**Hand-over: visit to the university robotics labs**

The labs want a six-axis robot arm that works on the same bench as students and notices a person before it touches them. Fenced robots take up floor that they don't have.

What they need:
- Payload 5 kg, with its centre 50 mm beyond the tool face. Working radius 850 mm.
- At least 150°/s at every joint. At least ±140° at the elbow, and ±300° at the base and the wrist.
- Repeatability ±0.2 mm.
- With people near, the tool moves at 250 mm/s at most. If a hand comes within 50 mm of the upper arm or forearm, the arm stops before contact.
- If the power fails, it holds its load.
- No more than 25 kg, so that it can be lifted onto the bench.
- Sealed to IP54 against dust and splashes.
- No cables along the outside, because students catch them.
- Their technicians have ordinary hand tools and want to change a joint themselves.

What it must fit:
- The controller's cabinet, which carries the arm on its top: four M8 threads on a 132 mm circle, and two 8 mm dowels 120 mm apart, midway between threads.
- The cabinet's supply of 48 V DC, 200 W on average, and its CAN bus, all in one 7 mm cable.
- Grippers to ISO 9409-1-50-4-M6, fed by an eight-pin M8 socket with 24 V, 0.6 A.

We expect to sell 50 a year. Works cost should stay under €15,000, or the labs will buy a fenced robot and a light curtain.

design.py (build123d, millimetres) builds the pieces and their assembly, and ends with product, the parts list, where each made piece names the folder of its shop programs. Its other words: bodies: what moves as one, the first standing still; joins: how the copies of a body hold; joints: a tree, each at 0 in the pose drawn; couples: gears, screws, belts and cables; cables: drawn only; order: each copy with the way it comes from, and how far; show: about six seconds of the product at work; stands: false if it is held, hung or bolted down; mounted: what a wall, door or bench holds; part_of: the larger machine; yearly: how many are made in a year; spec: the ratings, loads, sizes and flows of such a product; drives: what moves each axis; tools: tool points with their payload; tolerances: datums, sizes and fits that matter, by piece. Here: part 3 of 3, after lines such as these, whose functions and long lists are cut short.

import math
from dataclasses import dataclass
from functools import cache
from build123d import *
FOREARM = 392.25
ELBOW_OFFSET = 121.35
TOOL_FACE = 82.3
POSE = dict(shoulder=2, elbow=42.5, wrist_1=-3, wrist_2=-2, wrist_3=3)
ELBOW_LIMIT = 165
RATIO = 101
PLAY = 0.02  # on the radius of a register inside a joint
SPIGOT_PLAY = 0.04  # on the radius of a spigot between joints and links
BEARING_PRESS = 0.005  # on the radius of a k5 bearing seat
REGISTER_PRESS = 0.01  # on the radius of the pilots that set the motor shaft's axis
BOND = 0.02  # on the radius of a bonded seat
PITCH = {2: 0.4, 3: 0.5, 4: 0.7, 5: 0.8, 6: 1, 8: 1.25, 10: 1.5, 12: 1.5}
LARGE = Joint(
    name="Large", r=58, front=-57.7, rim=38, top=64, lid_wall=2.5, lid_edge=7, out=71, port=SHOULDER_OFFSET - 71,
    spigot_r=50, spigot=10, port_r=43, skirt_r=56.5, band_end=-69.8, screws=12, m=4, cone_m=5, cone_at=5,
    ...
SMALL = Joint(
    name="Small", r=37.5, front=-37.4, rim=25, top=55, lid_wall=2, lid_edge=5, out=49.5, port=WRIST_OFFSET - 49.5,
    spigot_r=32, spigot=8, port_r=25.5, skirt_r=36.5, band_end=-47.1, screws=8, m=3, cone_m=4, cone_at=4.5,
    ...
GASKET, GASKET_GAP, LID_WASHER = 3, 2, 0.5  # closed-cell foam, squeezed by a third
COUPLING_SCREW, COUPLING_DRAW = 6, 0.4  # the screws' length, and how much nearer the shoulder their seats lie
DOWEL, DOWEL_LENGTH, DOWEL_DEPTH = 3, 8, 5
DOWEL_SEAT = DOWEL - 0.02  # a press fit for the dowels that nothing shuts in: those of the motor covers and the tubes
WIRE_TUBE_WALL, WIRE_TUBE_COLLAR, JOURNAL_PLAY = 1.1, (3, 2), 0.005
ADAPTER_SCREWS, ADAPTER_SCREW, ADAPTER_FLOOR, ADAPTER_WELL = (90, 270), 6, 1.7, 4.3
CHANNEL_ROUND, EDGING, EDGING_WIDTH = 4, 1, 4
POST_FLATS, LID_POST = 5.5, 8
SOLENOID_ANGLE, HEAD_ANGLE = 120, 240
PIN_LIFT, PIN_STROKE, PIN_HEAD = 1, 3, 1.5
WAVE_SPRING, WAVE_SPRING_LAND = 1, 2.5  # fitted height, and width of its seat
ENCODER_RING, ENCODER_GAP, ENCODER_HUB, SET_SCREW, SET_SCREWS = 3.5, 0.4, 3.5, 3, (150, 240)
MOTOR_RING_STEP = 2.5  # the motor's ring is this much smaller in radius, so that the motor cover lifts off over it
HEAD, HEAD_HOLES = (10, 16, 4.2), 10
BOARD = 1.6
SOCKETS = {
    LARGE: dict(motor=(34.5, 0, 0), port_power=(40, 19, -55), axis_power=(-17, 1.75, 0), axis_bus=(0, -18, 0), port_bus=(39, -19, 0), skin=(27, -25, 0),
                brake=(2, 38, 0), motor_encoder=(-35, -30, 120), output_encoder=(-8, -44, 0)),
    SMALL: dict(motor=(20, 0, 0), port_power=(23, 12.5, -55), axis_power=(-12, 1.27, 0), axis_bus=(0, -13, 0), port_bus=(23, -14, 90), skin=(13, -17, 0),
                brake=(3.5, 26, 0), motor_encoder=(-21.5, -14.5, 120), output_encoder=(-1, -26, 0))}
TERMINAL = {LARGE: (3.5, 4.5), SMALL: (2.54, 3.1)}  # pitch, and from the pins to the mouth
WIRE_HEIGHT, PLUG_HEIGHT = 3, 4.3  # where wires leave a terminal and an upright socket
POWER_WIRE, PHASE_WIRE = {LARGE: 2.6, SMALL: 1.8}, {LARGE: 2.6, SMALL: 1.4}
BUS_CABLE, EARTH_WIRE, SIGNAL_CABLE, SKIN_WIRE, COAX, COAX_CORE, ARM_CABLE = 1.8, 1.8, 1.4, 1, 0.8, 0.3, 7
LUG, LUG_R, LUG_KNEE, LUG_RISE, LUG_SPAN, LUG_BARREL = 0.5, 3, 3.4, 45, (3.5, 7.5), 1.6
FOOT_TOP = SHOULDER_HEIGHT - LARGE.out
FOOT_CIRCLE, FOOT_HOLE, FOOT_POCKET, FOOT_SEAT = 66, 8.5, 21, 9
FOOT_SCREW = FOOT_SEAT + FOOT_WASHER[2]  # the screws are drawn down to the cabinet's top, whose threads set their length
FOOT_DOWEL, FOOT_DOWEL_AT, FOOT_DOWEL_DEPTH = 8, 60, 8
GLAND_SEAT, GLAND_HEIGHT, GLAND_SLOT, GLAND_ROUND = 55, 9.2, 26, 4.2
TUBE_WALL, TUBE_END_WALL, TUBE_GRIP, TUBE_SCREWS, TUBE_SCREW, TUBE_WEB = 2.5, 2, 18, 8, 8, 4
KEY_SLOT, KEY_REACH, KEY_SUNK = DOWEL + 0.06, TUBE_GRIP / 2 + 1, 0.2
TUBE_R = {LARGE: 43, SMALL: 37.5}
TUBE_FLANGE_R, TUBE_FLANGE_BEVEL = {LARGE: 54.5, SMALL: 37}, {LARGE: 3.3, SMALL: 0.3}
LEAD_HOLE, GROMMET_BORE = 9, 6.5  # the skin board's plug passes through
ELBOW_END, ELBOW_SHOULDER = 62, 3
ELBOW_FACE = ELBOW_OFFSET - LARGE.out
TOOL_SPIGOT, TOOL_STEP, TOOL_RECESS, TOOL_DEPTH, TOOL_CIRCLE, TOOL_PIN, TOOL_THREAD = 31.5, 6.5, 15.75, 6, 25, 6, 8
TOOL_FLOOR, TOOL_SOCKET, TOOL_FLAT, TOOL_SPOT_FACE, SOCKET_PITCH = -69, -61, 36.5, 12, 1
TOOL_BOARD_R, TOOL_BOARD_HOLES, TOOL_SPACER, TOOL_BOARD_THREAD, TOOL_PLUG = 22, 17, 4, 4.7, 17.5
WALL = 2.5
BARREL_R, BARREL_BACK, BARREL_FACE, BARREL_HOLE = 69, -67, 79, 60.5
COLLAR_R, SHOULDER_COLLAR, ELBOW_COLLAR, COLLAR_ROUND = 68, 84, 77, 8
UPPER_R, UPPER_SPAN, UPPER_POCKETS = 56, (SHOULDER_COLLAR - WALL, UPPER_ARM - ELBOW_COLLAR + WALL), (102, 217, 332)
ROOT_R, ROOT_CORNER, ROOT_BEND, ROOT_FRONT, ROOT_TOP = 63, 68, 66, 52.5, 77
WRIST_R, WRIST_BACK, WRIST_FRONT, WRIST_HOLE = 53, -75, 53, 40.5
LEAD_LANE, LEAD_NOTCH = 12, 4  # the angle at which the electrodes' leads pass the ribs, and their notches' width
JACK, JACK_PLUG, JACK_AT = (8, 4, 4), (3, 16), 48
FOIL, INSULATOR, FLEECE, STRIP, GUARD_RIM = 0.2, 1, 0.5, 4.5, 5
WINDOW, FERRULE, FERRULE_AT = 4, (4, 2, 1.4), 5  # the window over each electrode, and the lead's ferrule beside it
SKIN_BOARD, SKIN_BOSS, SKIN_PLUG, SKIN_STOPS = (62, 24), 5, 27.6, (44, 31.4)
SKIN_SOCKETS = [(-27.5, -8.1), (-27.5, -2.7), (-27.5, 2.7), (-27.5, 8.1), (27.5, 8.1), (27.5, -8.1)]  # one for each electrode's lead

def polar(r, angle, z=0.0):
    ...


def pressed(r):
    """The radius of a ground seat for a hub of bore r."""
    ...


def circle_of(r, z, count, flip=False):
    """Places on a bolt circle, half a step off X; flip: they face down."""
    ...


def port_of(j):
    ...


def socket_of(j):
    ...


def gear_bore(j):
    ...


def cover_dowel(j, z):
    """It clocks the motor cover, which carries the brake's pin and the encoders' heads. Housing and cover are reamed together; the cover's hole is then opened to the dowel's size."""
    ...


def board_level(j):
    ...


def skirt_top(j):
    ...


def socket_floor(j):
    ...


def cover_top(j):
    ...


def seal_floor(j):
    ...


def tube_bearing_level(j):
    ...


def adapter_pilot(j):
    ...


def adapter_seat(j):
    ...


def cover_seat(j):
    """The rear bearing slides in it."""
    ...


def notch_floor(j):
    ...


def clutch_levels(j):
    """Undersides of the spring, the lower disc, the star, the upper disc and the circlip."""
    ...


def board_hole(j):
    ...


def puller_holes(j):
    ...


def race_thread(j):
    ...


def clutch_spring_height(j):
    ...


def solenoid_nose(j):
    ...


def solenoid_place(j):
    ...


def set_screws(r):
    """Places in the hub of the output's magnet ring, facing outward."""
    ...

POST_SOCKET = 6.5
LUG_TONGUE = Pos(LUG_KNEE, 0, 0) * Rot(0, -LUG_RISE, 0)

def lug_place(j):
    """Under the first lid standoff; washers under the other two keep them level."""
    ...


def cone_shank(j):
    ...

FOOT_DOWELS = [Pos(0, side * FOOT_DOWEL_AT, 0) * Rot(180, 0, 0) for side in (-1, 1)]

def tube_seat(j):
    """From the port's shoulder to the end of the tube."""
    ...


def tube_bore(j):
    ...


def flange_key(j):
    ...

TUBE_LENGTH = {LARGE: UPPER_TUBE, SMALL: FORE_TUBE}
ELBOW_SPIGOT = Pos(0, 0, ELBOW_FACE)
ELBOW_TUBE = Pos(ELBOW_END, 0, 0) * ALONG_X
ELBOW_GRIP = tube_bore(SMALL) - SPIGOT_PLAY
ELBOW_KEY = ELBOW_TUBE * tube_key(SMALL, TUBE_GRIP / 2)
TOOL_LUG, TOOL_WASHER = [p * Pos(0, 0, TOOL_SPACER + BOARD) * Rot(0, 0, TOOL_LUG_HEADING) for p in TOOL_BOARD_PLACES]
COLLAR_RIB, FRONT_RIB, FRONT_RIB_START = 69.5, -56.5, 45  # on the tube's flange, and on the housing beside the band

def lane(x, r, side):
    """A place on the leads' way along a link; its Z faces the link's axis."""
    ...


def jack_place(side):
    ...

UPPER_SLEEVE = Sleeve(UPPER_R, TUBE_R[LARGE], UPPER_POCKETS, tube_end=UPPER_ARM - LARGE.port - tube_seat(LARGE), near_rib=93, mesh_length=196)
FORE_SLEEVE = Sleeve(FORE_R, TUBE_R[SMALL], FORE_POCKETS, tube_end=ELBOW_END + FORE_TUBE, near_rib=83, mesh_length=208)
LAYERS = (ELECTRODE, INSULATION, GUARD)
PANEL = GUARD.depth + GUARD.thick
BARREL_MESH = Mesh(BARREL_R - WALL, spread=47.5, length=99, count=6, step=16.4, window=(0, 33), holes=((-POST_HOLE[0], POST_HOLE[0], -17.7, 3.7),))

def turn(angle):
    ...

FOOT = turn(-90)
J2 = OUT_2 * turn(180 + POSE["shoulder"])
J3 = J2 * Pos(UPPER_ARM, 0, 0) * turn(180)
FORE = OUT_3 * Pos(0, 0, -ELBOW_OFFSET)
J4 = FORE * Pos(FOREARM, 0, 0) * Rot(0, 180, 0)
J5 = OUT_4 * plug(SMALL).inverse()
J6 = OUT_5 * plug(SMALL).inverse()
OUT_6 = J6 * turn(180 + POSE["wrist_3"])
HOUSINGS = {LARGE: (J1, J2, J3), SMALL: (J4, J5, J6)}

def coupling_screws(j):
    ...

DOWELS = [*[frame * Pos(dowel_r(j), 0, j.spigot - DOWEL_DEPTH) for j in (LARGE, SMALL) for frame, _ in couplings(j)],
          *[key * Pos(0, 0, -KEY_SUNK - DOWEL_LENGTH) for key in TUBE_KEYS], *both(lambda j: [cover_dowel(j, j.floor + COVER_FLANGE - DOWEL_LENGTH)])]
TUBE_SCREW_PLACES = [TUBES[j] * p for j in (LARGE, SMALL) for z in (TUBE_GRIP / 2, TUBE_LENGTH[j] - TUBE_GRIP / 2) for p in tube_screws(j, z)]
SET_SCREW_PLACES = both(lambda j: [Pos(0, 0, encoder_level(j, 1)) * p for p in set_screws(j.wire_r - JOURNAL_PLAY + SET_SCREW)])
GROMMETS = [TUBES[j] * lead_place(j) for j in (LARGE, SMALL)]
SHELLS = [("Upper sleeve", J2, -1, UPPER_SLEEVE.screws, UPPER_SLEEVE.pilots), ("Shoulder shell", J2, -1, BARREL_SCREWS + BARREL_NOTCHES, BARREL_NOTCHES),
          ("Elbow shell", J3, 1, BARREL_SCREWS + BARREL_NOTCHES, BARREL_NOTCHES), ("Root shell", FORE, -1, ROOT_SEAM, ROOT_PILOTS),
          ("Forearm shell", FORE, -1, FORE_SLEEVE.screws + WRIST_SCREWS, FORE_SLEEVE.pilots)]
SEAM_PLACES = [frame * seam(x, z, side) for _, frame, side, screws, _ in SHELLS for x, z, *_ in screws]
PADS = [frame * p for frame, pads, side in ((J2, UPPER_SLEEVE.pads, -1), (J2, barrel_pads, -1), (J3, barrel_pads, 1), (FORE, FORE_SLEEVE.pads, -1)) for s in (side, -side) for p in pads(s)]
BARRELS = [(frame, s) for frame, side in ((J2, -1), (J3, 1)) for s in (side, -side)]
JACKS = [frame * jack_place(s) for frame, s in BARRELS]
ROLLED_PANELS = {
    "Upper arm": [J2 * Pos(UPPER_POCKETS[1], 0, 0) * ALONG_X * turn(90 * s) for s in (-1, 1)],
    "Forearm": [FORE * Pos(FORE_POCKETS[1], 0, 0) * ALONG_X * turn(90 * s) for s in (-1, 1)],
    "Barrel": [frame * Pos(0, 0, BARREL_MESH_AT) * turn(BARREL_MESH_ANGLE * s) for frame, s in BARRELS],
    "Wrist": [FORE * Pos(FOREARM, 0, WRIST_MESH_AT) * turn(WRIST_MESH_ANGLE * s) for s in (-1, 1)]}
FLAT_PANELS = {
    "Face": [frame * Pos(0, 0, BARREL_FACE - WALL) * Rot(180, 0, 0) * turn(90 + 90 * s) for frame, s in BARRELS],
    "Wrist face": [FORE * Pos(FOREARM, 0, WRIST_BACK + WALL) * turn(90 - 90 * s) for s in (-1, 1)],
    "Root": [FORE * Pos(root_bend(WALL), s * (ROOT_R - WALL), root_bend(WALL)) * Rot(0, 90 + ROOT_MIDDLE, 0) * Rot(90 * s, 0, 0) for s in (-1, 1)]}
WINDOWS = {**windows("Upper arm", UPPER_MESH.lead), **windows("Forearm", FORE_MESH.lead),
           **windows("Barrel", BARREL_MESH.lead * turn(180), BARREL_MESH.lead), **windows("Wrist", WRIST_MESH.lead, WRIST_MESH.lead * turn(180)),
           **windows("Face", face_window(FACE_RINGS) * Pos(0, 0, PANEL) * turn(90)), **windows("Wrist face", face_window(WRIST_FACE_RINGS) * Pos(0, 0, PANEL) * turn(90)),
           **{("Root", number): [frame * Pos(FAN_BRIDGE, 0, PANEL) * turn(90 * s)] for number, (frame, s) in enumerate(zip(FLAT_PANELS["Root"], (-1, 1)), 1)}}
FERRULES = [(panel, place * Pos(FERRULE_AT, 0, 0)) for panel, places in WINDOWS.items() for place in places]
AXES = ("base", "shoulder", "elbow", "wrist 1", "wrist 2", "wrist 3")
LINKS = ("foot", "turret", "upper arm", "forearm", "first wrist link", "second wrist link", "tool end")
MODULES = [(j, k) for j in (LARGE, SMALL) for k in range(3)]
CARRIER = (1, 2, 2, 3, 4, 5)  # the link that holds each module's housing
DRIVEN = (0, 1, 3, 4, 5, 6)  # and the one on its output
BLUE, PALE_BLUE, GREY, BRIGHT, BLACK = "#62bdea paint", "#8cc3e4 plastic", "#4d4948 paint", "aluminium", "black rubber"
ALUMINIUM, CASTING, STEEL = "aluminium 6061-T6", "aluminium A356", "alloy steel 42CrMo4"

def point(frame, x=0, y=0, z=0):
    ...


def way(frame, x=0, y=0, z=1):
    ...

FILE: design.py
def made(name, material, finish, **more):
    return {name: {"folder": name.lower().replace(" ", "_"), "material": material, "finish": finish, **more}}


def thread(male, d, start, end, pitch=None):
    return {"male": male, "d": d, "pitch": pitch or PITCH[d], "from": list(start), "to": list(end)}


def grommet_piece(bore, hole, wall, kind="grommet"):
    return {"bought": f"rubber {kind}, bore {bore:g}, for a hole of {hole:g} in a wall of {wall:g}", "material": "rubber NBR", "finish": BLACK}


def standoff_piece(length, stud):
    return {"bought": f"hexagon standoff M3 x {length}, male and female", "material": "brass C360", "finish": "nickel", "grams": round(0.2 * length, 1),
            "threads": [thread(True, 3, (0, 0, 0), (0, 0, -stud)), thread(False, 3, (0, 0, length), (0, 0, length - POST_SOCKET))]}


# Rated and peak torques are the reducers' limits; at 70% efficiency the large motor gives 127 N m lasting, the small one 21.
# Stretched out level with 5 kg, the shoulder holds 109 N m, which leaves 41 N m of its peak for speeding up. The controller keeps each joint's mean torque
# under its rating: 5 kg stand for any time up to 800 mm from the shoulder with their centre 50 mm from the flange, and at full reach in passing.
# The wave springs' preload is more than the wave generators' thrust at peak torque, 120 N and 40 N.
CATALOGUE = {
    LARGE: dict(gear=25, gear_grams=(170, 210, 240, 410, 410), motor="85 x 18, 48 V, 0.10 N m/A, 1.8 N m rated, 5 N m peak", motor_grams=(520, 190), bearing=6805, bearing_grams=(8, 14),
                tube_bearing=6702, tube_bearing_grams=(1.2, 2.1), preload=150, clutch=(18, 160), clutch_grams=7, brake=1.5, rated=108, peak=150),
    SMALL: dict(gear=14, gear_grams=(50, 55, 55, 145, 145), motor="50 x 10, 48 V, 0.10 N m/A, 0.3 N m rated, 0.9 N m peak", motor_grams=(105, 42), bearing=6803, bearing_grams=(3, 5),
                tube_bearing=679, tube_bearing_grams=(0.7, 1.2), preload=50, clutch=(10.5, 45), clutch_grams=2, brake=0.3, rated=11, peak=28)}

def joint_pieces(j):
    n, c = j.name, CATALOGUE[j]
    reducer, motor = f"strain wave reducer, hat type, size {c['gear']}, {RATIO}:1, with crossed roller bearing", f"frameless brushless motor {c['motor']}"
    gear = [{"bought": reducer, "material": "steel", "finish": "steel", "grams": g} for g in c["gear_grams"]]
    taps = [thread(False, j.m, p.position, (p * Pos(0, 0, -race_thread(j))).position) for p in circle_of(j.out_circle, j.gear_face + j.spline_t, j.out_screws, flip=True)]
    bearing = {"bought": f"deep groove ball bearing {c['bearing']}-2RS C3, sealed", "material": "steel", "finish": "steel"}
    tube_bearing = {**bearing, "bought": f"deep groove ball bearing {c['tube_bearing']}-ZZ, shielded"}
    brake = {"bought": f"pin brake solenoid 12 V 2 W, spring applied, hardened pin, stroke {PIN_STROKE}, for a brake of {c['brake']} N m", "material": "steel"}
    spring = {"material": "spring steel", "finish": "blackened steel"}
    magnet_ring = {"material": "steel", "finish": "blackened steel"}
    pullers = [thread(False, 3, p.position, (p * Pos(0, 0, 0.7 - j.spline_t)).position) for p in puller_holes(j)]
    hub_taps = [thread(False, 2, p.position, (p * Pos(0, 0, -ENCODER_HUB)).position) for p in set_screws(j.wire_r + ENCODER_HUB)]
    return {
        **made(f"{n} housing", CASTING, GREY), **made(f"{n} lid", "PP", PALE_BLUE), **made(f"{n} lid gasket", "foam", "black foam"),
        **made(f"{n} output flange", ALUMINIUM, BRIGHT), **made(f"{n} wear ring", "PTFE", "white plastic"), **made(f"{n} band", "rubber NBR", BLACK),
        **made(f"{n} wire tube", ALUMINIUM, BRIGHT), **made(f"{n} motor shaft", STEEL, "steel"), **made(f"{n} adapter plate", ALUMINIUM, BRIGHT),
        **made(f"{n} motor cover", ALUMINIUM, BRIGHT), **made(f"{n} foam ring", "foam", "black foam"), **made(f"{n} friction disc", "phenolic laminate", "brown plastic"),
        **made(f"{n} brake star", "stainless spring steel 301", "stainless steel"), **made(f"{n} drive board", "FR4", "green plastic"),
        f"{n} stator": {"bought": motor, "material": "steel", "finish": "copper", "grams": c["motor_grams"][0]},
        f"{n} rotor": {"bought": motor, "material": "steel", "finish": "blackened steel", "grams": c["motor_grams"][1]},
        f"{n} flexspline": gear[0], f"{n} wave generator": {**gear[1], "threads": pullers}, f"{n} circular spline": gear[2],
        f"{n} crossed roller outer ring": gear[3], f"{n} crossed roller inner ring": {**gear[4], "threads": taps},
        f"{n} bearing inner ring": {**bearing, "grams": c["bearing_grams"][0]}, f"{n} bearing outer ring": {**bearing, "grams": c["bearing_grams"][1]},
        f"{n} tube bearing inner ring": {**tube_bearing, "grams": c["tube_bearing_grams"][0]}, f"{n} tube bearing outer ring": {**tube_bearing, "grams": c["tube_bearing_grams"][1]},
        f"{n} wave spring": {"bought": f"wave spring washer for a bearing of {j.bearing[1]} mm, free height 2.5, {c['preload']} N at {WAVE_SPRING}", **spring},
        f"{n} clutch spring": {"bought": "wave spring, crest to crest, with shim ends, {:g} x {:g}, free height {:g}, {:g} N at {:g}".format(*j.clutch_spring, *c["clutch"], clutch_spring_height(j)),
                               **spring, "grams": c["clutch_grams"]},
        f"{n} circlip": {"bought": f"spiral retaining ring of flat wire, two turns, {2 * j.hub_r:g} x {j.circlip[2]:g}, for a DIN 471 groove", **spring},
        f"{n} shaft seal": {"bought": "rotary lip seal {:g} x {:g} x {:g}, NBR".format(*j.shaft_seal), "material": "rubber NBR", "finish": BLACK},
        f"{n} grommet strip": {"bought": f"self-adhesive rubber grommet strip {EDGING_WIDTH} x {EDGING}, cut to length", "material": "rubber NBR", "finish": BLACK},
        f"{n} board grommet": grommet_piece(board_hole(j) - 2.5, board_hole(j), BOARD),
        f"{n} O-ring": {"bought": "ORING {:g}x{:g}".format(*j.seal)}, f"{n} flange O-ring": {"bought": "ORING {:g}x{:g}".format(*j.flange_seal)},
        f"{n} brake solenoid": {**brake, "finish": "zinc steel", "grams": round(j.solenoid[0] ** 2 / 12), "threads": [thread(True, j.solenoid[2], (0, 0, 0), (0, 0, -solenoid_nose(j)))]},
        f"{n} brake pin": {**brake, "finish": "steel", "grams": round(j.solenoid[0] ** 2 / 40)},
        f"{n} motor encoder ring": {"bought": f"incremental magnetic encoder ring {2 * (j.encoder_r - MOTOR_RING_STEP):g} mm", **magnet_ring, "grams": round(j.encoder_r ** 2 / 45)},
        f"{n} output encoder ring": {"bought": f"absolute magnetic encoder ring {2 * j.encoder_r:g} mm, with set screw hub", **magnet_ring, "grams": round(j.encoder_r ** 2 / 13), "threads": hub_taps},
        f"{n} board standoff": standoff_piece(j.post, 10),
        f"{n} reducer screw": {"bought": f"ISO4762 M{j.m}x{j.gear_screw}"}, f"{n} flange screw": {"bought": f"ISO4762 M{j.m}x{j.out_screw}"},
        f"{n} coupling screw": {"bought": f"cone point set screw M{j.cone_m} x {COUPLING_SCREW}, ISO 4027, 45H", "material": "steel", "finish": "blackened steel",
                                "threads": [thread(True, j.cone_m, (0, 0, 0), (0, 0, -cone_shank(j)))]}}


# Every screw and standoff in metal is set with medium thread lock. Those that bear on plastic (lids, shells) have a nylon patch instead,
# and are tightened to 0.1 N m only: the foam behind them needs less than 40 N a screw.
pieces = {
    **joint_pieces(LARGE), **joint_pieces(SMALL),
    **made("Foot", ALUMINIUM, BRIGHT), **made("Tool flange", ALUMINIUM, BRIGHT), **made("Elbow bend", CASTING, GREY),
    **made("Upper tube", ALUMINIUM, BRIGHT), **made("Forearm tube", ALUMINIUM, BRIGHT), **made("Upper tube flange", ALUMINIUM, BRIGHT), **made("Forearm tube flange", ALUMINIUM, BRIGHT),
    **{k: v for name, *_ in SHELLS for half in ("right", "left") for k, v in made(f"{name} {half}", "PA12", BLUE).items()},
    **{k: v for name in (*ROLLED_PANELS, *FLAT_PANELS) for layer in LAYERS for k, v in made(f"{name} {layer.name}", layer.material, layer.finish).items()},
    **made("Foam pad", "foam", "black foam"), **made("Skin board", "FR4", "green plastic"), **made("Tool board", "FR4", "green plastic"),
    "Cable gland": {"bought": "GLAND M12", "finish": "black plastic"},
    "Grommet": grommet_piece(GROMMET_BORE, LEAD_HOLE, TUBE_WALL, "membrane grommet"),
    "Lead jack": {"bought": "MMCX in-line coaxial jack with its plug", "material": "brass C360", "finish": "gold", "grams": 1},
    "Lid washer": {"bought": f"nylon sealing washer 3.2 x 6 x {LID_WASHER}", "material": "PA6", "finish": "black plastic"},
    "Motor encoder head": {"bought": "incremental magnetic encoder read head 3.3 V, SPI", "material": "PC", "finish": "black plastic", "grams": 2},
    "Encoder head": {"bought": "absolute magnetic encoder read head 3.3 V, SPI", "material": "PC", "finish": "black plastic", "grams": 2},
    "Tool socket": {"bought": "M8 panel socket, 8 pins, 30 V 1.5 A", "material": "brass C360", "finish": "nickel", "grams": 6, "threads": [thread(True, 8, (0, 0, 0), (0, 0, -8), SOCKET_PITCH)]},
    "Spacer": {"bought": f"spacer sleeve 3.2 x 6 x {TOOL_SPACER}", "material": "brass C360", "finish": "nickel", "grams": 0.5},
    "Lid standoff": standoff_piece(LID_POST, 6), "Board washer": {"bought": "ISO7089 M3"},
    "Earth lug": {"bought": "crimp ring terminal M3, 1.5 mm2, bent 45 degrees, tinned", "material": "copper", "finish": "zinc steel"},
    "Lead ferrule": {"bought": f"solder ferrule for the screen of a {COAX} coaxial lead, tinned", "material": "brass C260", "finish": "zinc steel"},
    "Encoder screw": {"bought": "ISO4762 M2x12"}, "Lid screw": {"bought": "ISO4762 M3x8"},
    "Tool board screw": {"bought": "ISO4762 M3x10"}, "Shell screw": {"bought": "ISO4762 M3x10"}, "Tube screw with thread lock": {"bought": f"ISO7380 M4x{TUBE_SCREW}"},
    "Adapter screw": {"bought": f"ISO4762 M2x{ADAPTER_SCREW}"}, "Encoder set screw": {"bought": f"ISO4026 M2x{SET_SCREW}"},
    "Foot screw": {"bought": "socket cap screw M8, 8.8", "material": "steel", "finish": "zinc steel", "hosted": True, "threads": [thread(True, 8, (0, 0, 0), (0, 0, -FOOT_SCREW))]},
    "Foot washer": {"bought": "ISO7089 M8"},
    "Skin board screw": {"bought": "ISO7380 M3x6"}, "Dowel": {"bought": f"ISO2338 {DOWEL}x{DOWEL_LENGTH}"}, "Insert": {"bought": "INSERT M3x4"}}


def batch(name, k, count):
    """The copies of the k-th set of count."""
    return [f"{name}-{k * count + i + 1}" for i in range(count)]


bodies = {name: [] for name in LINKS}
joins, joints, couples, drives, order = [], [], [], [], []


def radial(name, places, first, count):
    """Screws that go in one by one, each along its own axis."""
    return [{"put": [f"{name}-{k + 1}"], "from": way(places[k]), "travel": 15} for k in range(first, first + count)]


def pin(number, host):
    joins.append([f"Dowel-{number}", host, "press"])
    bodies[next(link for link in LINKS if host in bodies[link])].append(f"Dowel-{number}")
    return {"put": [f"Dowel-{number}"], "from": way(DOWELS[number - 1]), "travel": 12}


def add_module(axis):
    """Bodies, joins, drive and order of assembly of one joint module."""
    j, k = MODULES[axis]
    name, frame, c = AXES[axis], HOUSINGS[j][k], CATALOGUE[j]
    one = lambda piece: f"{j.name} {piece}-{k + 1}"
    some = lambda piece, count: batch(f"{j.name} {piece}", k, count)
    inner, outer = some("bearing inner ring", 2), some("bearing outer ring", 2)
    discs, plate_screws = some("friction disc", 2), batch("Adapter screw", axis, 2)
    heads, head_screws, lid_posts = [f"Motor encoder head-{axis + 1}", f"Encoder head-{axis + 1}"], batch("Encoder screw", axis, 2), batch("Lid standoff", axis, 3)
    under_posts = [f"Earth lug-{axis + 1}", *batch("Board washer", axis, 2)]
    bodies[LINKS[CARRIER[axis]]] += [*map(one, ("housing", "grommet strip", "stator", "wave spring", "adapter plate", "O-ring", "flexspline", "crossed roller outer ring", "motor cover", "brake solenoid",
                                                "drive board", "board grommet", "lid gasket", "lid")), *outer, *plate_screws, *some("reducer screw", j.screws), *some("board standoff", 3),
                                     *heads, *head_screws, *under_posts, *lid_posts, *batch("Lid washer", axis, 3), *batch("Lid screw", axis, 3)]
    bodies[LINKS[DRIVEN[axis]]] += [*map(one, ("circular spline", "crossed roller inner ring", "output flange", "wire tube", "shaft seal", "flange O-ring", "foam ring", "wear ring", "band",
                                               "tube bearing inner ring", "output encoder ring")),
                                    *some("flange screw", j.out_screws), *some("coupling screw", j.screws), *batch("Encoder set screw", axis, 2)]
    bodies[f"{name} rotor"] = [*map(one, ("motor shaft", "rotor", "wave generator", "clutch spring", "circlip", "tube bearing outer ring", "motor encoder ring")), *inner, *discs]
    bodies[f"{name} brake star"], bodies[f"{name} brake pin"] = [one("brake star")], [one("brake pin")]
    joins.extend([[one("stator"), one("housing"), "glue"], [one("rotor"), one("motor shaft"), "glue"], [one("wave generator"), one("motor shaft"), "press"],
                  [one("motor encoder ring"), one("motor shaft"), "glue"], [one("tube bearing outer ring"), one("motor shaft"), "press"],
                  [one("wire tube"), one("output flange"), "glue"], [one("shaft seal"), one("output flange"), "press"], [outer[0], one("adapter plate"), "press"],
                  [one("adapter plate"), one("housing"), "press"], [one("motor cover"), one("housing"), "press"],
                  [one("lid gasket"), one("housing"), "glue"], [one("grommet strip"), one("housing"), "glue"], *[[ring, one("motor shaft"), "press"] for ring in inner]])
    sign = 1 if DRIVEN[axis] > CARRIER[axis] else -1
    limit = [side * (ELBOW_LIMIT if name == "elbow" else 360) - POSE.get(name.replace(" ", "_"), 0) for side in (-1, 1)]
    # The controller keeps the links off each other and off the foot within these ranges.
    joints.append({"name": name, "type": "hinge", "on": LINKS[axis], "moves": LINKS[axis + 1], "at": point(frame, z=j.front), "axis": way(frame), "range": limit})
    joints.append({"name": f"{name} rotor", "type": "hinge", "on": LINKS[CARRIER[axis]], "moves": f"{name} rotor", "at": point(frame), "axis": way(frame)})
    joints.append({"name": f"{name} clutch", "type": "hinge", "on": f"{name} rotor", "moves": f"{name} brake star", "at": point(frame, z=clutch_levels(j)[2]), "axis": way(frame),
                   "holds_by": [discs[0], one("brake star")]})
    joints.append({"name": f"{name} brake", "type": "slide", "on": LINKS[CARRIER[axis]], "moves": f"{name} brake pin", "at": point(frame * solenoid_place(j)), "axis": way(frame, z=-1),
                   "range": [0, PIN_STROKE], "holds_by": [one("brake solenoid"), one("brake pin")]})
    couples.append({"follows": f"{name} rotor", "drive": name, "ratio": sign * RATIO, "between": [one("wave generator"), one("circular spline" if sign > 0 else "flexspline")], "unit": True})
    drives.append({"joint": name, "by": [one("stator"), one("rotor")], "rated": c["rated"], "peak": c["peak"], "speed": 180, "brake": True})
    back = lambda *copies, travel=100: {"put": list(copies), "from": way(frame), "travel": travel}
    ahead = lambda *copies, travel=100: {"put": list(copies), "from": way(frame, z=-1), "travel": travel}
    order.extend([
        {"group": f"{name} rotor", "steps": [
            {"put": [one("motor shaft")]}, back(one("rotor"), travel=60), *[back(copy, travel=40) for copy in (one("clutch spring"), discs[0], one("brake star"), discs[1])],
            {"put": [one("circlip")], "in_place": "wound"}, back(inner[1], outer[1], travel=20),
            back(one("tube bearing inner ring"), one("tube bearing outer ring"), travel=15), back(one("motor encoder ring"), travel=15)]},
        {"group": f"{name} output", "steps": [{"put": [one("output flange")]}, ahead(one("wire tube"), travel=120),
                                              *[back(one(piece), travel=120) for piece in ("shaft seal", "flange O-ring", "foam ring", "wear ring")]]},
        {"group": f"{name} adapter", "steps": [{"put": [one("adapter plate")]}, back(inner[0], outer[0], travel=20)]},
        {"group": f"{name} joint", "steps": [
            {"put": [one("housing")]}, {"put": [one("grommet strip")], "from": way(frame, 1, 0, 0), "travel": 30},
            # The rotor goes in on a mandrel through its hollow shaft, which keeps the magnets off the stator; a sleeve backs the front bearing's inner ring.
            pin(len(DOWELS) - len(MODULES) + axis + 1, one("housing")), ahead(one("stator")), ahead(f"@{name} adapter"), ahead(*plate_screws), back(f"@{name} rotor", travel=130), back(one("wave spring")),
            back(one("motor cover")), back(*some("board standoff", 3)), ahead(one("O-ring")),
            # The shaft's rear end stands on the press's anvil, and the shaft is turned while the screws are tightened, so that the reducer centres itself on it.
            ahead(*map(one, ("flexspline", "wave generator", "circular spline", "crossed roller outer ring", "crossed roller inner ring"))), ahead(*some("reducer screw", j.screws)),
            ahead(f"@{name} output", travel=120), ahead(*some("flange screw", j.out_screws)),
            # The output's ring is set on a feeler gauge. It only finds the joint's place at start-up; the motor's ring, 101 times finer, holds it.
            back(heads[0]), back(one("output encoder ring")), *radial("Encoder set screw", SET_SCREW_PLACES, 2 * axis, 2), back(one("brake solenoid"), one("brake pin")),
            back(heads[1]), back(*head_screws), back(one("drive board")), back(one("board grommet"), travel=15), back(*under_posts), back(*lid_posts)]}])


for axis in range(6):
    add_module(axis)


def couple(j, k):
    return radial(f"{j.name} coupling screw", coupling_screws(j), k * j.screws, j.screws)


def along(copy, frame, x=0, y=0, z=1, travel=40):
    return {"put": [copy] if isinstance(copy, str) else copy, "from": way(frame, x, y, z), "travel": travel}


def tube_ring(k):
    return radial("Tube screw with thread lock", TUBE_SCREW_PLACES, k * TUBE_SCREWS, TUBE_SCREWS)


# The tubes are bonded on their spigots as well as screwed: screws alone, in their clearance holes, would let a link rock.
joins += [["Upper tube-1", flange, "glue"] for flange in batch("Upper tube flange", 0, 2)] + [["Forearm tube-1", end, "glue"] for end in ("Elbow bend-1", "Forearm tube flange-1")]
bodies["foot"] += ["Foot-1", "Cable gland-1", *batch("Foot washer", 0, 4), *batch("Foot screw", 0, 4)]
bodies["upper arm"] += ["Upper tube-1", "Grommet-1", *batch("Upper tube flange", 0, 2), *batch("Tube screw with thread lock", 0, 2 * TUBE_SCREWS),
                        *batch("Large coupling screw", 3, LARGE.screws), *batch("Large coupling screw", 4, LARGE.screws)]
bodies["forearm"] += ["Elbow bend-1", "Forearm tube-1", "Grommet-2", "Forearm tube flange-1", *batch("Tube screw with thread lock", 1, 2 * TUBE_SCREWS),
                      *batch("Small coupling screw", 3, SMALL.screws)]
bodies["tool end"] += ["Tool flange-1", "Tool socket-1", "Tool board-1", "Earth lug-7", "Board washer-13", *batch("Spacer", 0, 2), *batch("Tool board screw", 0, 2)]

order += [
    {"group": "turret", "steps": [{"put": ["@base joint"]}, pin(2, "Large housing-1"), along("@shoulder joint", J2), *couple(LARGE, 1)]},
    *[{"group": f"{flange} with its dowel", "steps": [{"put": [flange]}, pin(number, flange)]}
      for number, flange in enumerate((*batch("Upper tube flange", 0, 2), "Forearm tube flange-1"), 10)],
    {"group": "upper tube", "steps": [{"put": ["Upper tube-1"]}, along("@Upper tube flange-1 with its dowel", J2, -1, 0, 0), along("@Upper tube flange-2 with its dowel", J2, 1, 0, 0),
                                      *tube_ring(0), *tube_ring(1), *radial("Grommet", GROMMETS, 0, 1)]},
    {"group": "elbow", "steps": [{"put": ["@elbow joint"]}, pin(5, "Large housing-3")]},
    {"group": "forearm tube", "steps": [{"put": ["Elbow bend-1"]}, pin(3, "Elbow bend-1"), pin(13, "Elbow bend-1"), along("Forearm tube-1", FORE, 1, 0, 0),
                                        along("@Forearm tube flange-1 with its dowel", FORE, 1, 0, 0), *tube_ring(2), *tube_ring(3), *radial("Grommet", GROMMETS, 1, 1)]},
    {"group": "wrist 1", "steps": [{"put": ["@wrist 1 joint"]}, pin(9, "Small housing-1")]},
    {"group": "wrist 2", "steps": [{"put": ["@wrist 2 joint"]}, pin(6, "Small housing-2")]},
    {"group": "wrist 3", "steps": [{"put": ["@wrist 3 joint"]}, pin(7, "Small housing-3")]},
    {"group": "tool", "steps": [{"put": ["Tool flange-1"]}, pin(8, "Tool flange-1"), along(batch("Spacer", 0, 2), OUT_6), along("Tool board-1", OUT_6),
                                along(["Earth lug-7", "Board washer-13"], OUT_6), along(batch("Tool board screw", 0, 2), OUT_6), along("Tool socket-1", OUT_6, 1, 0, 0)]},
    {"put": ["Foot-1"]}, pin(1, "Foot-1"), along("Cable gland-1", FOOT, 1, 0, 0), along(batch("Foot washer", 0, 4), FOOT), along(batch("Foot screw", 0, 4), FOOT),
    along("@turret", FOOT), *couple(LARGE, 0),
    pin(4, "Large housing-2"), along("@upper tube", J2, 1, 0, 0), *couple(LARGE, 3),
    along("@elbow", J2, 1, 0, 0), *couple(LARGE, 4),
    along("@forearm tube", J3, z=-1), *couple(LARGE, 2),
    along("@wrist 1", FORE, 1, 0, 0), *couple(SMALL, 3),
    along("@wrist 2", J4, z=-1), *couple(SMALL, 0),
    along("@wrist 3", J5, z=-1), *couple(SMALL, 1),
    along("@tool", J6, z=-1), *couple(SMALL, 2)]
# The wires are threaded at each coupling and plugged in before the lids are shut.
for axis, (j, k) in enumerate(MODULES):
    frame = HOUSINGS[j][k]
    order += [{"put": [f"{j.name} band-{k + 1}"], "in_place": "opened"}, along(f"{j.name} lid gasket-{k + 1}", frame, travel=50), along(f"{j.name} lid-{k + 1}", frame, travel=50),
              along(batch("Lid washer", axis, 3), frame), along(batch("Lid screw", axis, 3), frame)]

# What each half shell carries: its panels, the number of its first ones, and how many pads
LINING = {"Upper sleeve": (["Upper arm"], 1, 4), "Shoulder shell": (["Face", "Barrel"], 1, 3), "Elbow shell": (["Face", "Barrel"], 3, 3),
          "Root shell": (["Root"], 1, 0), "Forearm shell": (["Forearm", "Wrist face", "Wrist"], 1, 4)}


def lay_in(copy, panel, number, frame, side):
    """A layer's way into its half shell. Under a barrel's face it comes up past the stops."""
    if panel == "Face":
        return {"put": [copy], "path": [way(frame, z=LARGE.top - BARREL_FACE), way(frame, 0, -80 * side, 0)]}
    return along(copy, ROLLED_PANELS[panel][number - 1], -1, 0, 0, 130) if panel == "Barrel" else along(copy, frame, 0, -side, 0, 80)


pads_used = screws_used = boards_used = 0
for name, frame, side, screws, _ in SHELLS:
    link = bodies["forearm" if frame is FORE else "upper arm"]
    lining, first, pad_count = LINING[name]
    numbers = range(screws_used + 1, screws_used + len(screws) + 1)
    screws_used += len(screws)
    for number, (half, s) in enumerate((("right", side), ("left", -side)), first):
        shell = f"{name} {half}-1"
        steps = [{"put": [shell]}]
        for panel in lining:
            layers = [f"{panel} {layer.name}-{number}" for layer in LAYERS]
            steps += [lay_in(copy, panel, number, frame, s) for copy in layers]
            joins += [[copy, under, "glue"] for copy, under in zip(layers, [shell, *layers])]
        for k, ((panel, copy), place) in enumerate(FERRULES, 1):
            if panel in lining and copy == number:
                steps.append(along(f"Lead ferrule-{k}", place, travel=10))
                joins.append([f"Lead ferrule-{k}", f"{panel} guard-{number}", "glue"])
        if "Barrel" in lining:
            steps.append(along(f"Lead jack-{number}", JACKS[number - 1], travel=20))
            joins.append([f"Lead jack-{number}", shell, "glue"])
        for k in range(pads_used, pads_used + pad_count):
            steps.append(along(f"Foam pad-{k + 1}", PADS[k], travel=20))
            joins.append([f"Foam pad-{k + 1}", shell, "glue"])
        pads_used += pad_count
        if half == "left":
            has_board = name in ("Upper sleeve", "Forearm shell")
            inserts = [f"Insert-{k}" for k in numbers] + [f"Insert-{len(SEAM_PLACES) + 2 * boards_used + k}" for k in (1, 2) if has_board]
            steps.append(along(inserts, frame, 0, -s, 0, 70))
            joins += [[insert, shell, "press"] for insert in inserts]  # knurled, and melted in with a hot tip
            if has_board:
                steps += [along(f"Skin board-{boards_used + 1}", frame, 0, -s, 0, 70), along(batch("Skin board screw", boards_used, 2), frame, 0, -s, 0, 70)]
                boards_used += 1
        link += [copy for step in steps for copy in step["put"]]
        order += [{"group": f"{name} {half}", "steps": steps}, along(f"@{name} {half}", frame, 0, s, 0, 80)]
    link += [f"Shell screw-{k}" for k in numbers]
    order.append(along([f"Shell screw-{k}" for k in numbers], frame, 0, side, 0, 50))


# Supply and signals
# 48 V, 12 A peak, and the CAN bus come from the controller's cabinet in the pale arm cable. The cabinet is left out: it holds the mains, their fuse,
#   the current limit, the braking resistor and the safety board, and earths the foot and the 0 V. It plans each move within 570 W, of which 220 W for the wrist.
# A red and a black wire, a twisted bus pair and an earth wire run on from board to board, through the wire tubes and side ports, to the tool board, which ends the bus:
#   1.5 mm2 (12 A) as far as the elbow; from its board's 5 A fuse 0.5 mm2 through the wrist; from wrist 3's 1 A fuse 0.22 mm2 into the tool board's plug.
# The four share a braided sleeve, tied at each board's grommet, and twist from there to the next port; sleeve and ties aren't drawn
# The earth wire, 0.75 mm2, runs from the cabinet's earth to a lug on one screw of each drive board and of the tool board, and so to each link's metal. The 0 V meets the earth
#   in the cabinet only, so no motor current passes a bearing; on each board 10 nF between the two take the bridges' switching noise home.
# Each drive board makes 12 V, 1 A (gate drivers, brake solenoid, and by a resettable fuse the skin board) and 3.3 V, 0.5 A (controller, bus, encoder heads) from the 48 V.
#   Motor: its three half bridges, three phase wires of 1.5 mm2 (small joints 0.25 mm2). At 0.10 N m an ampere the rated torque takes 15.3 A at the crest, 10.8 A rms;
#   the boards limit the crest to 21.2 A and 4 A, which give the joints' peak torques. A thermistor at the bridges and a sum of the winding's heat lower that limit.
#   At 3030 rpm the winding makes 21.2 V at a phase's crest, and asks 23.2 V at rated torque and 24.6 V at peak; the bridges give 25.4 V at the end of the arm cable.
#   Brake: its low-side switch, a two-core lead. Encoder heads: its SPI port, a six-core lead each. A watchdog resets a controller that hangs: bridges off, pin down.
# Skin boards: 12 V and bus from the elbow's and wrist 1's boards, by a red and a black wire and a thin bus pair; a coaxial lead to each panel,
#   its screen in a ferrule on the guard and its core on the electrode.
#   They report on the bus every 10 ms; the safety board stops the arm when one sees a person, or falls silent.
# Tool socket: 24 V, 0.6 A, two outputs and four inputs from the tool board, by an eight-core lead.
# The emergency stop is on the controller's pendant: the drives brake the arm, then the 48 V are cut, the bridges go dead and all six brake pins drop.
#   If the supply fails, each board brakes its motor on the motor's own voltage first, so that pin and star meet below 300 rpm.
RED, WHITE, GREEN = "red rubber", "white rubber", "green rubber"
PHASES = {-1: "yellow rubber", 0: "blue rubber", 1: "brown rubber"}
FUSED = (AXES.index("elbow"), AXES.index("wrist 3"))  # the boards behind which the wire is thinner
EARTH_RUN, EARTH_WAY = 5, {LARGE: dict(axis=(22, 6), port=(30, 10)), SMALL: dict(axis=(11.5, 5), port=(14, 6.5))}
cables = []


def cable(d, finish, corners):
    """A cable by the corners (link, point) of its way, each rounded to a little over three diameters."""
    links, points = [c[0] for c in corners], [Vector(c[1]) for c in corners]
    ways = [(b - a).normalized() for a, b in zip(points, points[1:])]
    through = [(links[0], points[0], ways[0])]
    for link, here, before, after in zip(links[1:], points[1:], ways, ways[1:]):
        reach = 3.2 * d * math.tan(math.radians(before.get_angle(after)) / 2)
        through += [(link, here - before * reach, before), (link, here + after * reach, after)] if reach > 0.3 else [(link, here, after)]
    through.append((links[-1], points[-1], ways[-1]))
    through = [p for p, q in zip(through, through[1:]) if (q[1] - p[1]).dot(p[2]) > 0.2] + through[-1:]
    cables.append({"d": d, "finish": finish, "through": [[link, [round(v, 2) for v in p], [round(v, 3) for v in w]] for link, p, w in through]})


def on(link, frame, *points):
    return [(link, point(frame, *p)) for p in points]


def in_joint(axis, *points):
    j, k = MODULES[axis]
    return on(LINKS[CARRIER[axis]], HOUSINGS[j][k], *points)


def board_top(j):
    return board_level(j) + BOARD


def mouth(j, terminal, pole):
    """Where a wire enters a terminal; pole counts from its middle."""
    (x, y, angle), (pitch, depth) = SOCKETS[j][terminal], TERMINAL[j]
    return tuple((Pos(x, y, board_top(j) + WIRE_HEIGHT) * turn(angle) * Pos(depth, pole * pitch, 0)).position)


def arch(j, socket, x, y):
    """From an upright socket up, and over to x, y."""
    top = board_top(j) + PLUG_HEIGHT + 3.4 * BUS_CABLE
    return [(*SOCKETS[j][socket][:2], board_top(j) + PLUG_HEIGHT), (*SOCKETS[j][socket][:2], top), (x, y, top)]


def across(j, wire):
    """A wire's place in the wire tube's section."""
    pitch = TERMINAL[j][0]
    return {"plus": (-0.4 * pitch, pitch / 2), "minus": (-0.4 * pitch, -pitch / 2), "bus": (0.4 * pitch, -pitch / 2), "earth": (0.4 * pitch, pitch / 2), "skin": (0, -2 * pitch)}[wire]


def from_lug(place, run):
    """Where the earth wire leaves its lug, and a corner so much further on."""
    return [tuple((place * LUG_TONGUE * Pos(LUG_SPAN[1] + x, 0, LUG_BARREL)).position) for x in (0, run)]


def earth_arch(j, corner, x, y):
    """From the lug, over the board's parts by a corner, to x, y."""
    start = from_lug(lug_place(j), EARTH_RUN)
    return [*start, (*EARTH_WAY[j][corner], start[1][2]), (x, y, start[1][2])]


def axis_leg(axis, wire):
    """From the drive board down the wire tube: the wire twists beyond the last corner."""
    j, (x, y) = MODULES[axis][0], across(MODULES[axis][0], wire)
    end = mouth(j, "axis_power", int(axis in FUSED) if wire == "plus" else -1)
    start = arch(j, "axis_bus", x, y) if wire == "bus" else earth_arch(j, "axis", x, y) if wire == "earth" else [end, (x, y, end[2])]
    return in_joint(axis, *start, (x, y, board_level(j) - 8))


def port_leg(axis, wire):
    """From the drive board down the channel beside the motor, and out of the side port."""
    j = MODULES[axis][0]
    width, (up, y) = j.channel[0], across(j, wire)
    if wire == "earth":  # it stays beside the motor's leads until it is past them
        drop = (notch_floor(j) + 1.8, 0.34 * width)
        return in_joint(axis, *earth_arch(j, "port", *drop), (*drop, up), (j.r + 4, drop[1], up), (j.port + j.spigot - 2, y, up))
    if wire in ("bus", "skin"):
        drop = (j.room_r - 3.3, -0.2 * width) if wire == "bus" else (notch_floor(j) + 3.5, -0.34 * width)
        start = arch(j, "port_bus" if wire == "bus" else "skin", *drop)
    else:
        end, heading = mouth(j, "port_power", 0.5 if wire == "plus" else -0.5), math.radians(SOCKETS[j]["port_power"][2])
        side = width * (0.27 if wire == "plus" else 0.08)
        drop = (end[0] + (side - end[1]) / math.tan(heading) if wire == "plus" else j.room_r - 2.2, side)
        start = [end, (*drop, end[2])]
    return in_joint(axis, *start, (*drop, j.floor + 8), (drop[0], y, up), (j.port + j.spigot - 2, y, up))


def at_flange(axis, wire, *depths):
    j, k = MODULES[axis]
    return on(LINKS[DRIVEN[axis]], HOUSINGS[j][k], *[(*across(j, wire), z) for z in depths])


for wire, finish in (("plus", RED), ("minus", BLACK), ("bus", WHITE), ("earth", GREEN)):
    big, thin = {"bus": (BUS_CABLE, BUS_CABLE), "earth": (EARTH_WIRE, EARTH_WIRE)}.get(wire, (POWER_WIRE[LARGE], POWER_WIRE[SMALL]))
    (x, y), gland = across(LARGE, wire), GLAND_SEAT - 10
    cable(big, finish, on("foot", FOOT, (gland, y, GLAND_HEIGHT - x), (x, y, GLAND_HEIGHT - x)) + at_flange(0, wire, socket_floor(LARGE)) + axis_leg(0, wire)[::-1])
    cable(big, finish, port_leg(0, wire) + axis_leg(1, wire)[::-1])
    cable(big, finish, port_leg(1, wire) + port_leg(2, wire)[::-1])
    cable(thin, finish, axis_leg(2, wire) + at_flange(2, wire, socket_floor(LARGE), -ELBOW_OFFSET + 20) + on("forearm", FORE, (25, y, x), (ELBOW_END, y, x)) + port_leg(3, wire)[::-1])
    for axis in (3, 4):
        cable(thin, finish, axis_leg(axis, wire) + port_leg(axis + 1, wire)[::-1])
    end = on("tool end", OUT_6, *from_lug(TOOL_LUG, 2 * EARTH_RUN)[::-1]) if wire == "earth" else at_flange(5, wire, TOOL_FLOOR + TOOL_SPACER + BOARD + 6)
    cable(SIGNAL_CABLE if wire in ("plus", "minus") else thin, finish, axis_leg(5, wire) + at_flange(5, wire, socket_floor(SMALL) - 4) + end)

for axis, (j, k) in enumerate(MODULES):
    for pole, finish in PHASES.items():
        end, coil = mouth(j, "motor", pole), j.stack[1] + j.coil / 2
        drop = j.throat_r - 0.6 + 3.3 * PHASE_WIRE[j]
        cable(PHASE_WIRE[j], finish, in_joint(axis, end, (drop, *end[1:]), (drop, end[1], coil), (j.throat_r - 0.8, end[1], coil)))
    x, y, top = polar(j.pin_at + j.solenoid[0] / 3, SOLENOID_ANGLE, cover_top(j) + j.solenoid[1] - 2)
    cable(SIGNAL_CABLE, BLACK, in_joint(axis, *arch(j, "brake", x, y)[:1], (*SOCKETS[j]["brake"][:2], j.top - 4.5), (x, y, j.top - 4.5), (x, y, top)))
    for tier, socket in enumerate(("motor_encoder", "output_encoder")):
        z, edge = cover_top(j) + (tier + 0.5) * HEAD[2], j.encoder_r + ENCODER_GAP + HEAD[0]
        head, notch = [(turn(HEAD_ANGLE) * Pos(r, 3.6 * tier - 1.8, z)).position for r in (edge, j.board_r - 2.5)]
        cable(SIGNAL_CABLE, WHITE, in_joint(axis, *arch(j, socket, notch.X, notch.Y), tuple(notch), tuple(head)))


def round_sleeve(x, r, start, end):
    """Corners along a sleeve's inside at x; angles count from the skin board's side."""
    steps = max(round(abs(end - start) / 20), 1)
    return [(x, *polar(r, start + (end - start) * k / steps)[:2]) for k in range(steps + 1)]


def in_lane(side, *spots):
    return [tuple(lane(x, r, side).position) for x, r in spots]


def to_jack(frame, side):
    """A barrel's lead, from the sleeve's end over the tube's flange. It hangs out in a loop, so that each half is plugged in before it is shut."""
    flange, over, loop = LARGE.port + tube_seat(LARGE), TUBE_FLANGE_R[LARGE] + 0.7, COLLAR_R - WALL - 4
    bend = [(x, side * y, z) for x, angles in ((COLLAR_RIB - 4, (0, -20, -40)), (COLLAR_RIB - 9.5, (-40, -20, 0))) for y, z, _ in [polar(loop, a) for a in angles]]
    jack = jack_place(side) * Pos(0, 0, JACK[2] / 2)
    corners = [*in_lane(side, (flange + 12, UPPER_R - 6), (flange + 1.5, UPPER_R - 5.5), (flange - 3.2, over), (COLLAR_RIB - 4, over + 1)), *bend,
               *[(jack * Pos(JACK_PLUG[1] / 2 + run, 0, 0)).position for run in (4, 0)]]
    return on("upper arm", frame, *corners)


def bunched(k):
    """A skin wire's place in the bunch of three that passes the grommet's membrane."""
    x, z, _ = polar(SKIN_WIRE / math.sqrt(3), 180 - 120 * k)
    return x, SKIN_WIRE * (k == 0), z


def to_panel(link, panel, number, lead=0):
    """A lead's last corners: into its ferrule. Its core runs on from there, through the window to the electrode."""
    place, height = WINDOWS[panel, number][lead], FERRULE[2] / 2
    cable(COAX_CORE, WHITE, on(link, place, (FERRULE_AT, 0, height), (WINDOW / 2 - COAX_CORE, 0, height), (COAX_CORE, 0, FOIL - PANEL)))
    return on(link, place, (FERRULE_AT + FERRULE[0] + 2, 0, height), (FERRULE_AT, 0, height))

for sleeve, name, link, frame, axis in ((UPPER_SLEEVE, "Upper arm", "upper arm", J2, 2), (FORE_SLEEVE, "Forearm", "forearm", FORE, 3)):
    low, high, height = sleeve.board_at - SKIN_BOARD[0] / 2, sleeve.board_at + SKIN_BOARD[0] / 2, sleeve.r - WALL - SKIN_BOSS - BOARD - 1.8
    run, middle, pitch = sleeve.r - WALL - 3.5, sleeve.pockets[1], sleeve.pitch
    # The board's own lead has its slack inside the tube, and is drawn out through the grommet to be plugged in.
    corners = port_leg(axis, "skin") + on(link, frame, (sleeve.lead_at - 40, 0, -15), (sleeve.lead_at - 40, 15, 0), (sleeve.lead_at, 15, 0), (sleeve.lead_at, height, 0), (high - 1, height, 0))
    for k, finish in ((-1, RED), (0, BLACK), (1, WHITE)):
        shifts = [(k * SKIN_WIRE, 0, k * SKIN_WIRE)] * len(corners)
        shifts[-3:-1] = [bunched(k)] * 2
        cable(SKIN_WIRE, finish, [(link, Vector(p) + Vector(way(frame, *shift))) for (link, p), shift in zip(corners, shifts)])
    plugs = [[(sleeve.board_at + x, height, z), (sleeve.board_at + x + math.copysign(7.5, x), height, z)] for x, z in SKIN_SOCKETS]
    # The right half's lead crosses the seam in a loop, which lets the sleeve open like a book.
    cable(COAX, BLACK, on(link, frame, *plugs[0], (middle - pitch / 2, *polar(run, -25)[:2])) + to_panel(link, name, 2))
    cable(COAX, BLACK, on(link, frame, *plugs[3], *round_sleeve(middle - pitch, run - 2, 14, 50), *round_sleeve(middle - 3.5 * pitch, run - 2, 50, 70),
                          *round_sleeve(middle - pitch, run - 2, 70, 125)) + to_panel(link, name, 1))
    near = {1: [*plugs[1], (low - 20, run, -2), *in_lane(1, (middle - 3 * pitch, run))], -1: [*plugs[2], *round_sleeve(middle - 2 * pitch, run, 6, 180 - LEAD_LANE)]}
    far = {1: [*plugs[4], *in_lane(1, (high + 20, run))], -1: [*plugs[5], *round_sleeve(middle + 3 * pitch + 10, run, -14, -180 - LEAD_LANE)]}
    for side in (1, -1):
        if sleeve is UPPER_SLEEVE:
            cable(COAX, BLACK, on(link, frame, *near[side]) + to_jack(J2, side))
            cable(COAX, BLACK, on(link, frame, *far[side]) + to_jack(J3, -side))
        else:
            number, wrist = 1 + (side > 0), frame * Pos(FOREARM, 0, 0)
            cable(COAX, BLACK, on(link, frame, *near[side], *in_lane(side, (ROOT_TOP + 15, run - 2), (ELBOW_END - 3, run - 2))) + to_panel(link, "Root", number))
            cable(COAX, BLACK, on(link, frame, *far[side], *in_lane(side, (FOREARM - 10, run))) + on(link, wrist, polar(run, side * 82, -4), polar(run, side * 62, -20))
                  + to_panel(link, "Wrist", number))
            cable(COAX, BLACK, to_panel(link, "Wrist", number, 1)[::-1] + on(link, wrist, polar(run, side * 68, WRIST_BACK + 8)) + to_panel(link, "Wrist face", number))

for number, (frame, side) in enumerate(BARRELS, 1):  # from each jack to its barrel's panel, and on to the face's
    jack, run = jack_place(side) * Pos(-JACK_PLUG[1] / 2, 0, JACK[2] / 2), BARREL_MESH.r - 4
    corners = [jack.position, (jack * Pos(-25, 0, 0)).position, polar(run, side * 95, 18), polar(run, side * 115, 25)]
    cable(COAX, BLACK, on("upper arm", frame, *corners) + to_panel("upper arm", "Barrel", number))
    cable(COAX, BLACK, to_panel("upper arm", "Barrel", number, 1)[::-1] + on("upper arm", frame, polar(run, side * 120, LARGE.top + 3), polar(run, side * 102, LARGE.top + 8))
          + to_panel("upper arm", "Face", number))

cable(2.4, WHITE, on("tool end", OUT_6, (TOOL_FLAT - 8, 0, TOOL_SOCKET), (TOOL_BOARD_R - 3, 0, TOOL_SOCKET - 1)))
cable(ARM_CABLE, "#e4e2e0 rubber", on("foot", FOOT, (GLAND_SEAT - 10, 0, GLAND_HEIGHT), (100, 0, GLAND_HEIGHT), (155, 20, ARM_CABLE / 2), (225, 40, ARM_CABLE / 2),
                                      (305, 50, ARM_CABLE / 2), (360, 28, ARM_CABLE / 2), (425, -13, ARM_CABLE / 2)))


def size(r, z, band, **more):
    return {"at": [-r, 0, z], "size": band, **more}


def level(r, z):
    return {"at": [-r, 0, z], "place": 0.05}


def toleranced(datums, *features):
    return {"general": "ISO 2768-mK", "datums": [[-r, 0, z] for r, z in datums], "features": list(features)}


def spigot_size(j, frame):
    return {"at": point(frame, -j.spigot_r + SPIGOT_PLAY, 0, 2), "size": COUPLING_BAND}


def socket_size(j, frame):
    return {"at": point(frame, -j.spigot_r, 0, 2), "size": COUPLING_BAND}


def hole_size(place, depth, d=DOWEL_SEAT):
    return {"at": point(place, z=-depth), "d": d, "size": "H7"}


def slot_sides(j):
    """The slot is 3.01 to 3.11 wide, so the m6 dowel always enters; each end of a tube is clocked within 0.15 degrees, which the arm's calibration takes out."""
    return [{"at": [TUBE_R[j] - 1, side * KEY_SLOT / 2, z], "place": 0.025} for z in (KEY_REACH / 2, TUBE_LENGTH[j] - KEY_REACH / 2) for side in (-1, 1)]


# The reducer's registers have both bands on the loose side: its play is 0.12 to 0.2 in the housing, and 0.04 to 0.12 in the output flange, as is the couplings'. The tubes' bond lines are 0.04 to 0.09.
# The pilots that set the motor shaft's axis are a push fit, m6 in H6, the front bearing sits in N6 (small joints M6) and the rear one floats in H6.
# The levels that set the wave springs' room and the foam rings' squeeze are held to 0.05 each: four of them leave the large spring 130 N at least.
BORE_BAND, COUPLING_BAND = [0, 0.04], [-0.02, 0.02]
REGISTER_POSITION, FRONT_SEAT_POSITION, REAR_SEAT_POSITION = 0.02, 0.012, 0.015  # what fine boring in one set-up with the datum holds
tool_face, tool_fit = -TOOL_FACE, TOOL_DEPTH / 2 - TOOL_FACE
tolerances = {
    "Tool flange": toleranced([(TOOL_CIRCLE, tool_face), (TOOL_RECESS, tool_fit)], size(TOOL_RECESS, tool_fit, "H7"), size(-TOOL_CIRCLE - TOOL_PIN / 2, tool_fit, "H7"),
                              size(TOOL_SPIGOT, tool_fit, "h8"), spigot_size(SMALL, socket_of(SMALL))),
    "Foot": toleranced([(FOOT_CIRCLE, 0)], spigot_size(LARGE, Pos(0, 0, FOOT_TOP)), *[{"at": point(p, FOOT_DOWEL / 2, 0, -4), "size": "H7"} for p in FOOT_DOWELS]),
    "Elbow bend": toleranced([(LARGE.spigot_r + 2, ELBOW_FACE)], spigot_size(LARGE, ELBOW_SPIGOT),
                             {"at": point(ELBOW_TUBE, -ELBOW_GRIP, 0, 3), "size": "h8"}, hole_size(ELBOW_KEY, 5)),
    "together": [[f"{j.name} housing", f"{j.name} motor cover"] for j in (LARGE, SMALL)]}
for j, link in ((LARGE, "Upper"), (SMALL, "Forearm")):
    middle, front_seat, rear_seat = (j.gear_back + j.seat) / 2, j.front_bearing + j.bearing[2] / 2, j.rear_bearing + j.bearing[2] / 2
    journal, in_bearing, seal = j.bearing[0] / 2, tube_bearing_level(j) + 2, seal_floor(j) + 1.5
    tolerances |= {
        f"{j.name} housing": toleranced([(j.stator_r + 3, j.seat), (j.stator_r + BOND, j.seat + 2)], size(gear_bore(j), middle, BORE_BAND), size(j.stator_r + BOND, j.seat + 2, "H6"),
                                        size(j.throat_r, j.floor - 1, "H6", position=REGISTER_POSITION), hole_size(cover_dowel(j, j.floor), 2),
                                        spigot_size(j, port_of(j)), level(j.throat_r + 1.5, j.floor), level(j.r - 1, j.front)),
        f"{j.name} adapter plate": toleranced([(j.stator_r + 3, j.seat), (adapter_pilot(j), j.seat + 1)], size(adapter_pilot(j), j.seat + 1, "js6"),
                                              size(adapter_seat(j), front_seat, "JS6", position=FRONT_SEAT_POSITION), level(j.bearing[1] / 2 - 0.7, j.front_bearing), level(j.gear_circle, j.gear_back)),
        f"{j.name} motor cover": toleranced([(j.throat_r + 1.5, j.floor), (j.throat_r + REGISTER_PRESS, j.floor - 1)], size(j.throat_r + REGISTER_PRESS, j.floor - 1, "js6"),
                                            size(cover_seat(j), rear_seat, "JS6", position=REAR_SEAT_POSITION), hole_size(cover_dowel(j, j.floor), -2, DOWEL), level(cover_seat(j) - 1, cover_top(j) - 1)),
        f"{j.name} motor shaft": toleranced([(journal + 0.3, j.front_bearing + j.bearing[2]), (journal + BEARING_PRESS, front_seat)], *[size(journal + BEARING_PRESS, z, "js5") for z in (front_seat, rear_seat)],
                                            size(pressed(j.nose_r), j.nose_end - 3, "js6"), size(j.shaft_seal[0] / 2, seal, "h8"), size(j.core_r - BOND, 0, "h8"),
                                            size(j.tube_bearing[1] / 2 - BEARING_PRESS, in_bearing, "JS5"), level(journal + 0.1, j.rear_bearing)),
        f"{j.name} output flange": toleranced([(j.out_circle, j.gear_face), (j.spline_r + PLAY, j.gear_face + 0.5)], size(j.spline_r + PLAY, j.gear_face + 0.5, BORE_BAND),
                                              size(j.shaft_seal[1] / 2, seal, "H8"), socket_size(j, socket_of(j)), level(j.skirt_r - 1, skirt_top(j))),
        f"{j.name} wire tube": toleranced([(j.shaft_seal[1] / 2 + 1.5, socket_floor(j))], size(j.wire_r - JOURNAL_PLAY, in_bearing, "h7"),
                                          size(j.shaft_seal[1] / 2 - BOND, socket_floor(j) + 1, "h8")),
        f"{link} tube": toleranced([(TUBE_R[j] - 0.7, 0), (tube_bore(j), 3)], *[size(tube_bore(j), z, "H8") for z in (3, TUBE_LENGTH[j] - 3)], *slot_sides(j)),
        f"{link} tube flange": toleranced([(j.spigot_r + 2, 0)], socket_size(j, Pos()), size(tube_bore(j) - SPIGOT_PLAY, tube_seat(j) + 3, "h8"), hole_size(flange_key(j), 5))}

product = {
    "name": "Six-axis collaborative robot arm with electronic skin",
    "yearly": 50,
    "pieces": pieces, "bodies": bodies, "joins": joins, "joints": joints, "couples": couples, "drives": drives, "order": order, "cables": cables, "tolerances": tolerances,
    "tools": [{"on": "Tool flange-1", "at": point(OUT_6, z=-TOOL_FACE), "payload_kg": 5}],
    "stands": False, "mounted": ["Foot-1"], "part_of": "robot workstation on its controller's cabinet",  # the foot screws' threads and two dowels belong to the cabinet
    "show": [{"move": {"base": -70, "shoulder": 20, "elbow": 35, "wrist 1": -30, "wrist 2": -88}, "seconds": 1.3},
             {"move": {"shoulder": 38, "elbow": 50, "wrist 1": -5, "wrist 3": 90}, "seconds": 0.8},
             {"move": {"shoulder": 15, "elbow": 30, "wrist 1": -40}, "seconds": 0.7},
             {"move": {"base": 60, "wrist 3": -270}, "seconds": 2},
             {"move": {"base": 0, "shoulder": 0, "elbow": 0, "wrist 1": 0, "wrist 2": 0, "wrist 3": 0}, "seconds": 1.6}],
    "spec": {"grams": 20000,
             "volts": 48, "watts": 200, "mates": [["Tool flange-1", "PCD 50"], ["Foot-1", "PCD 132"]]}}
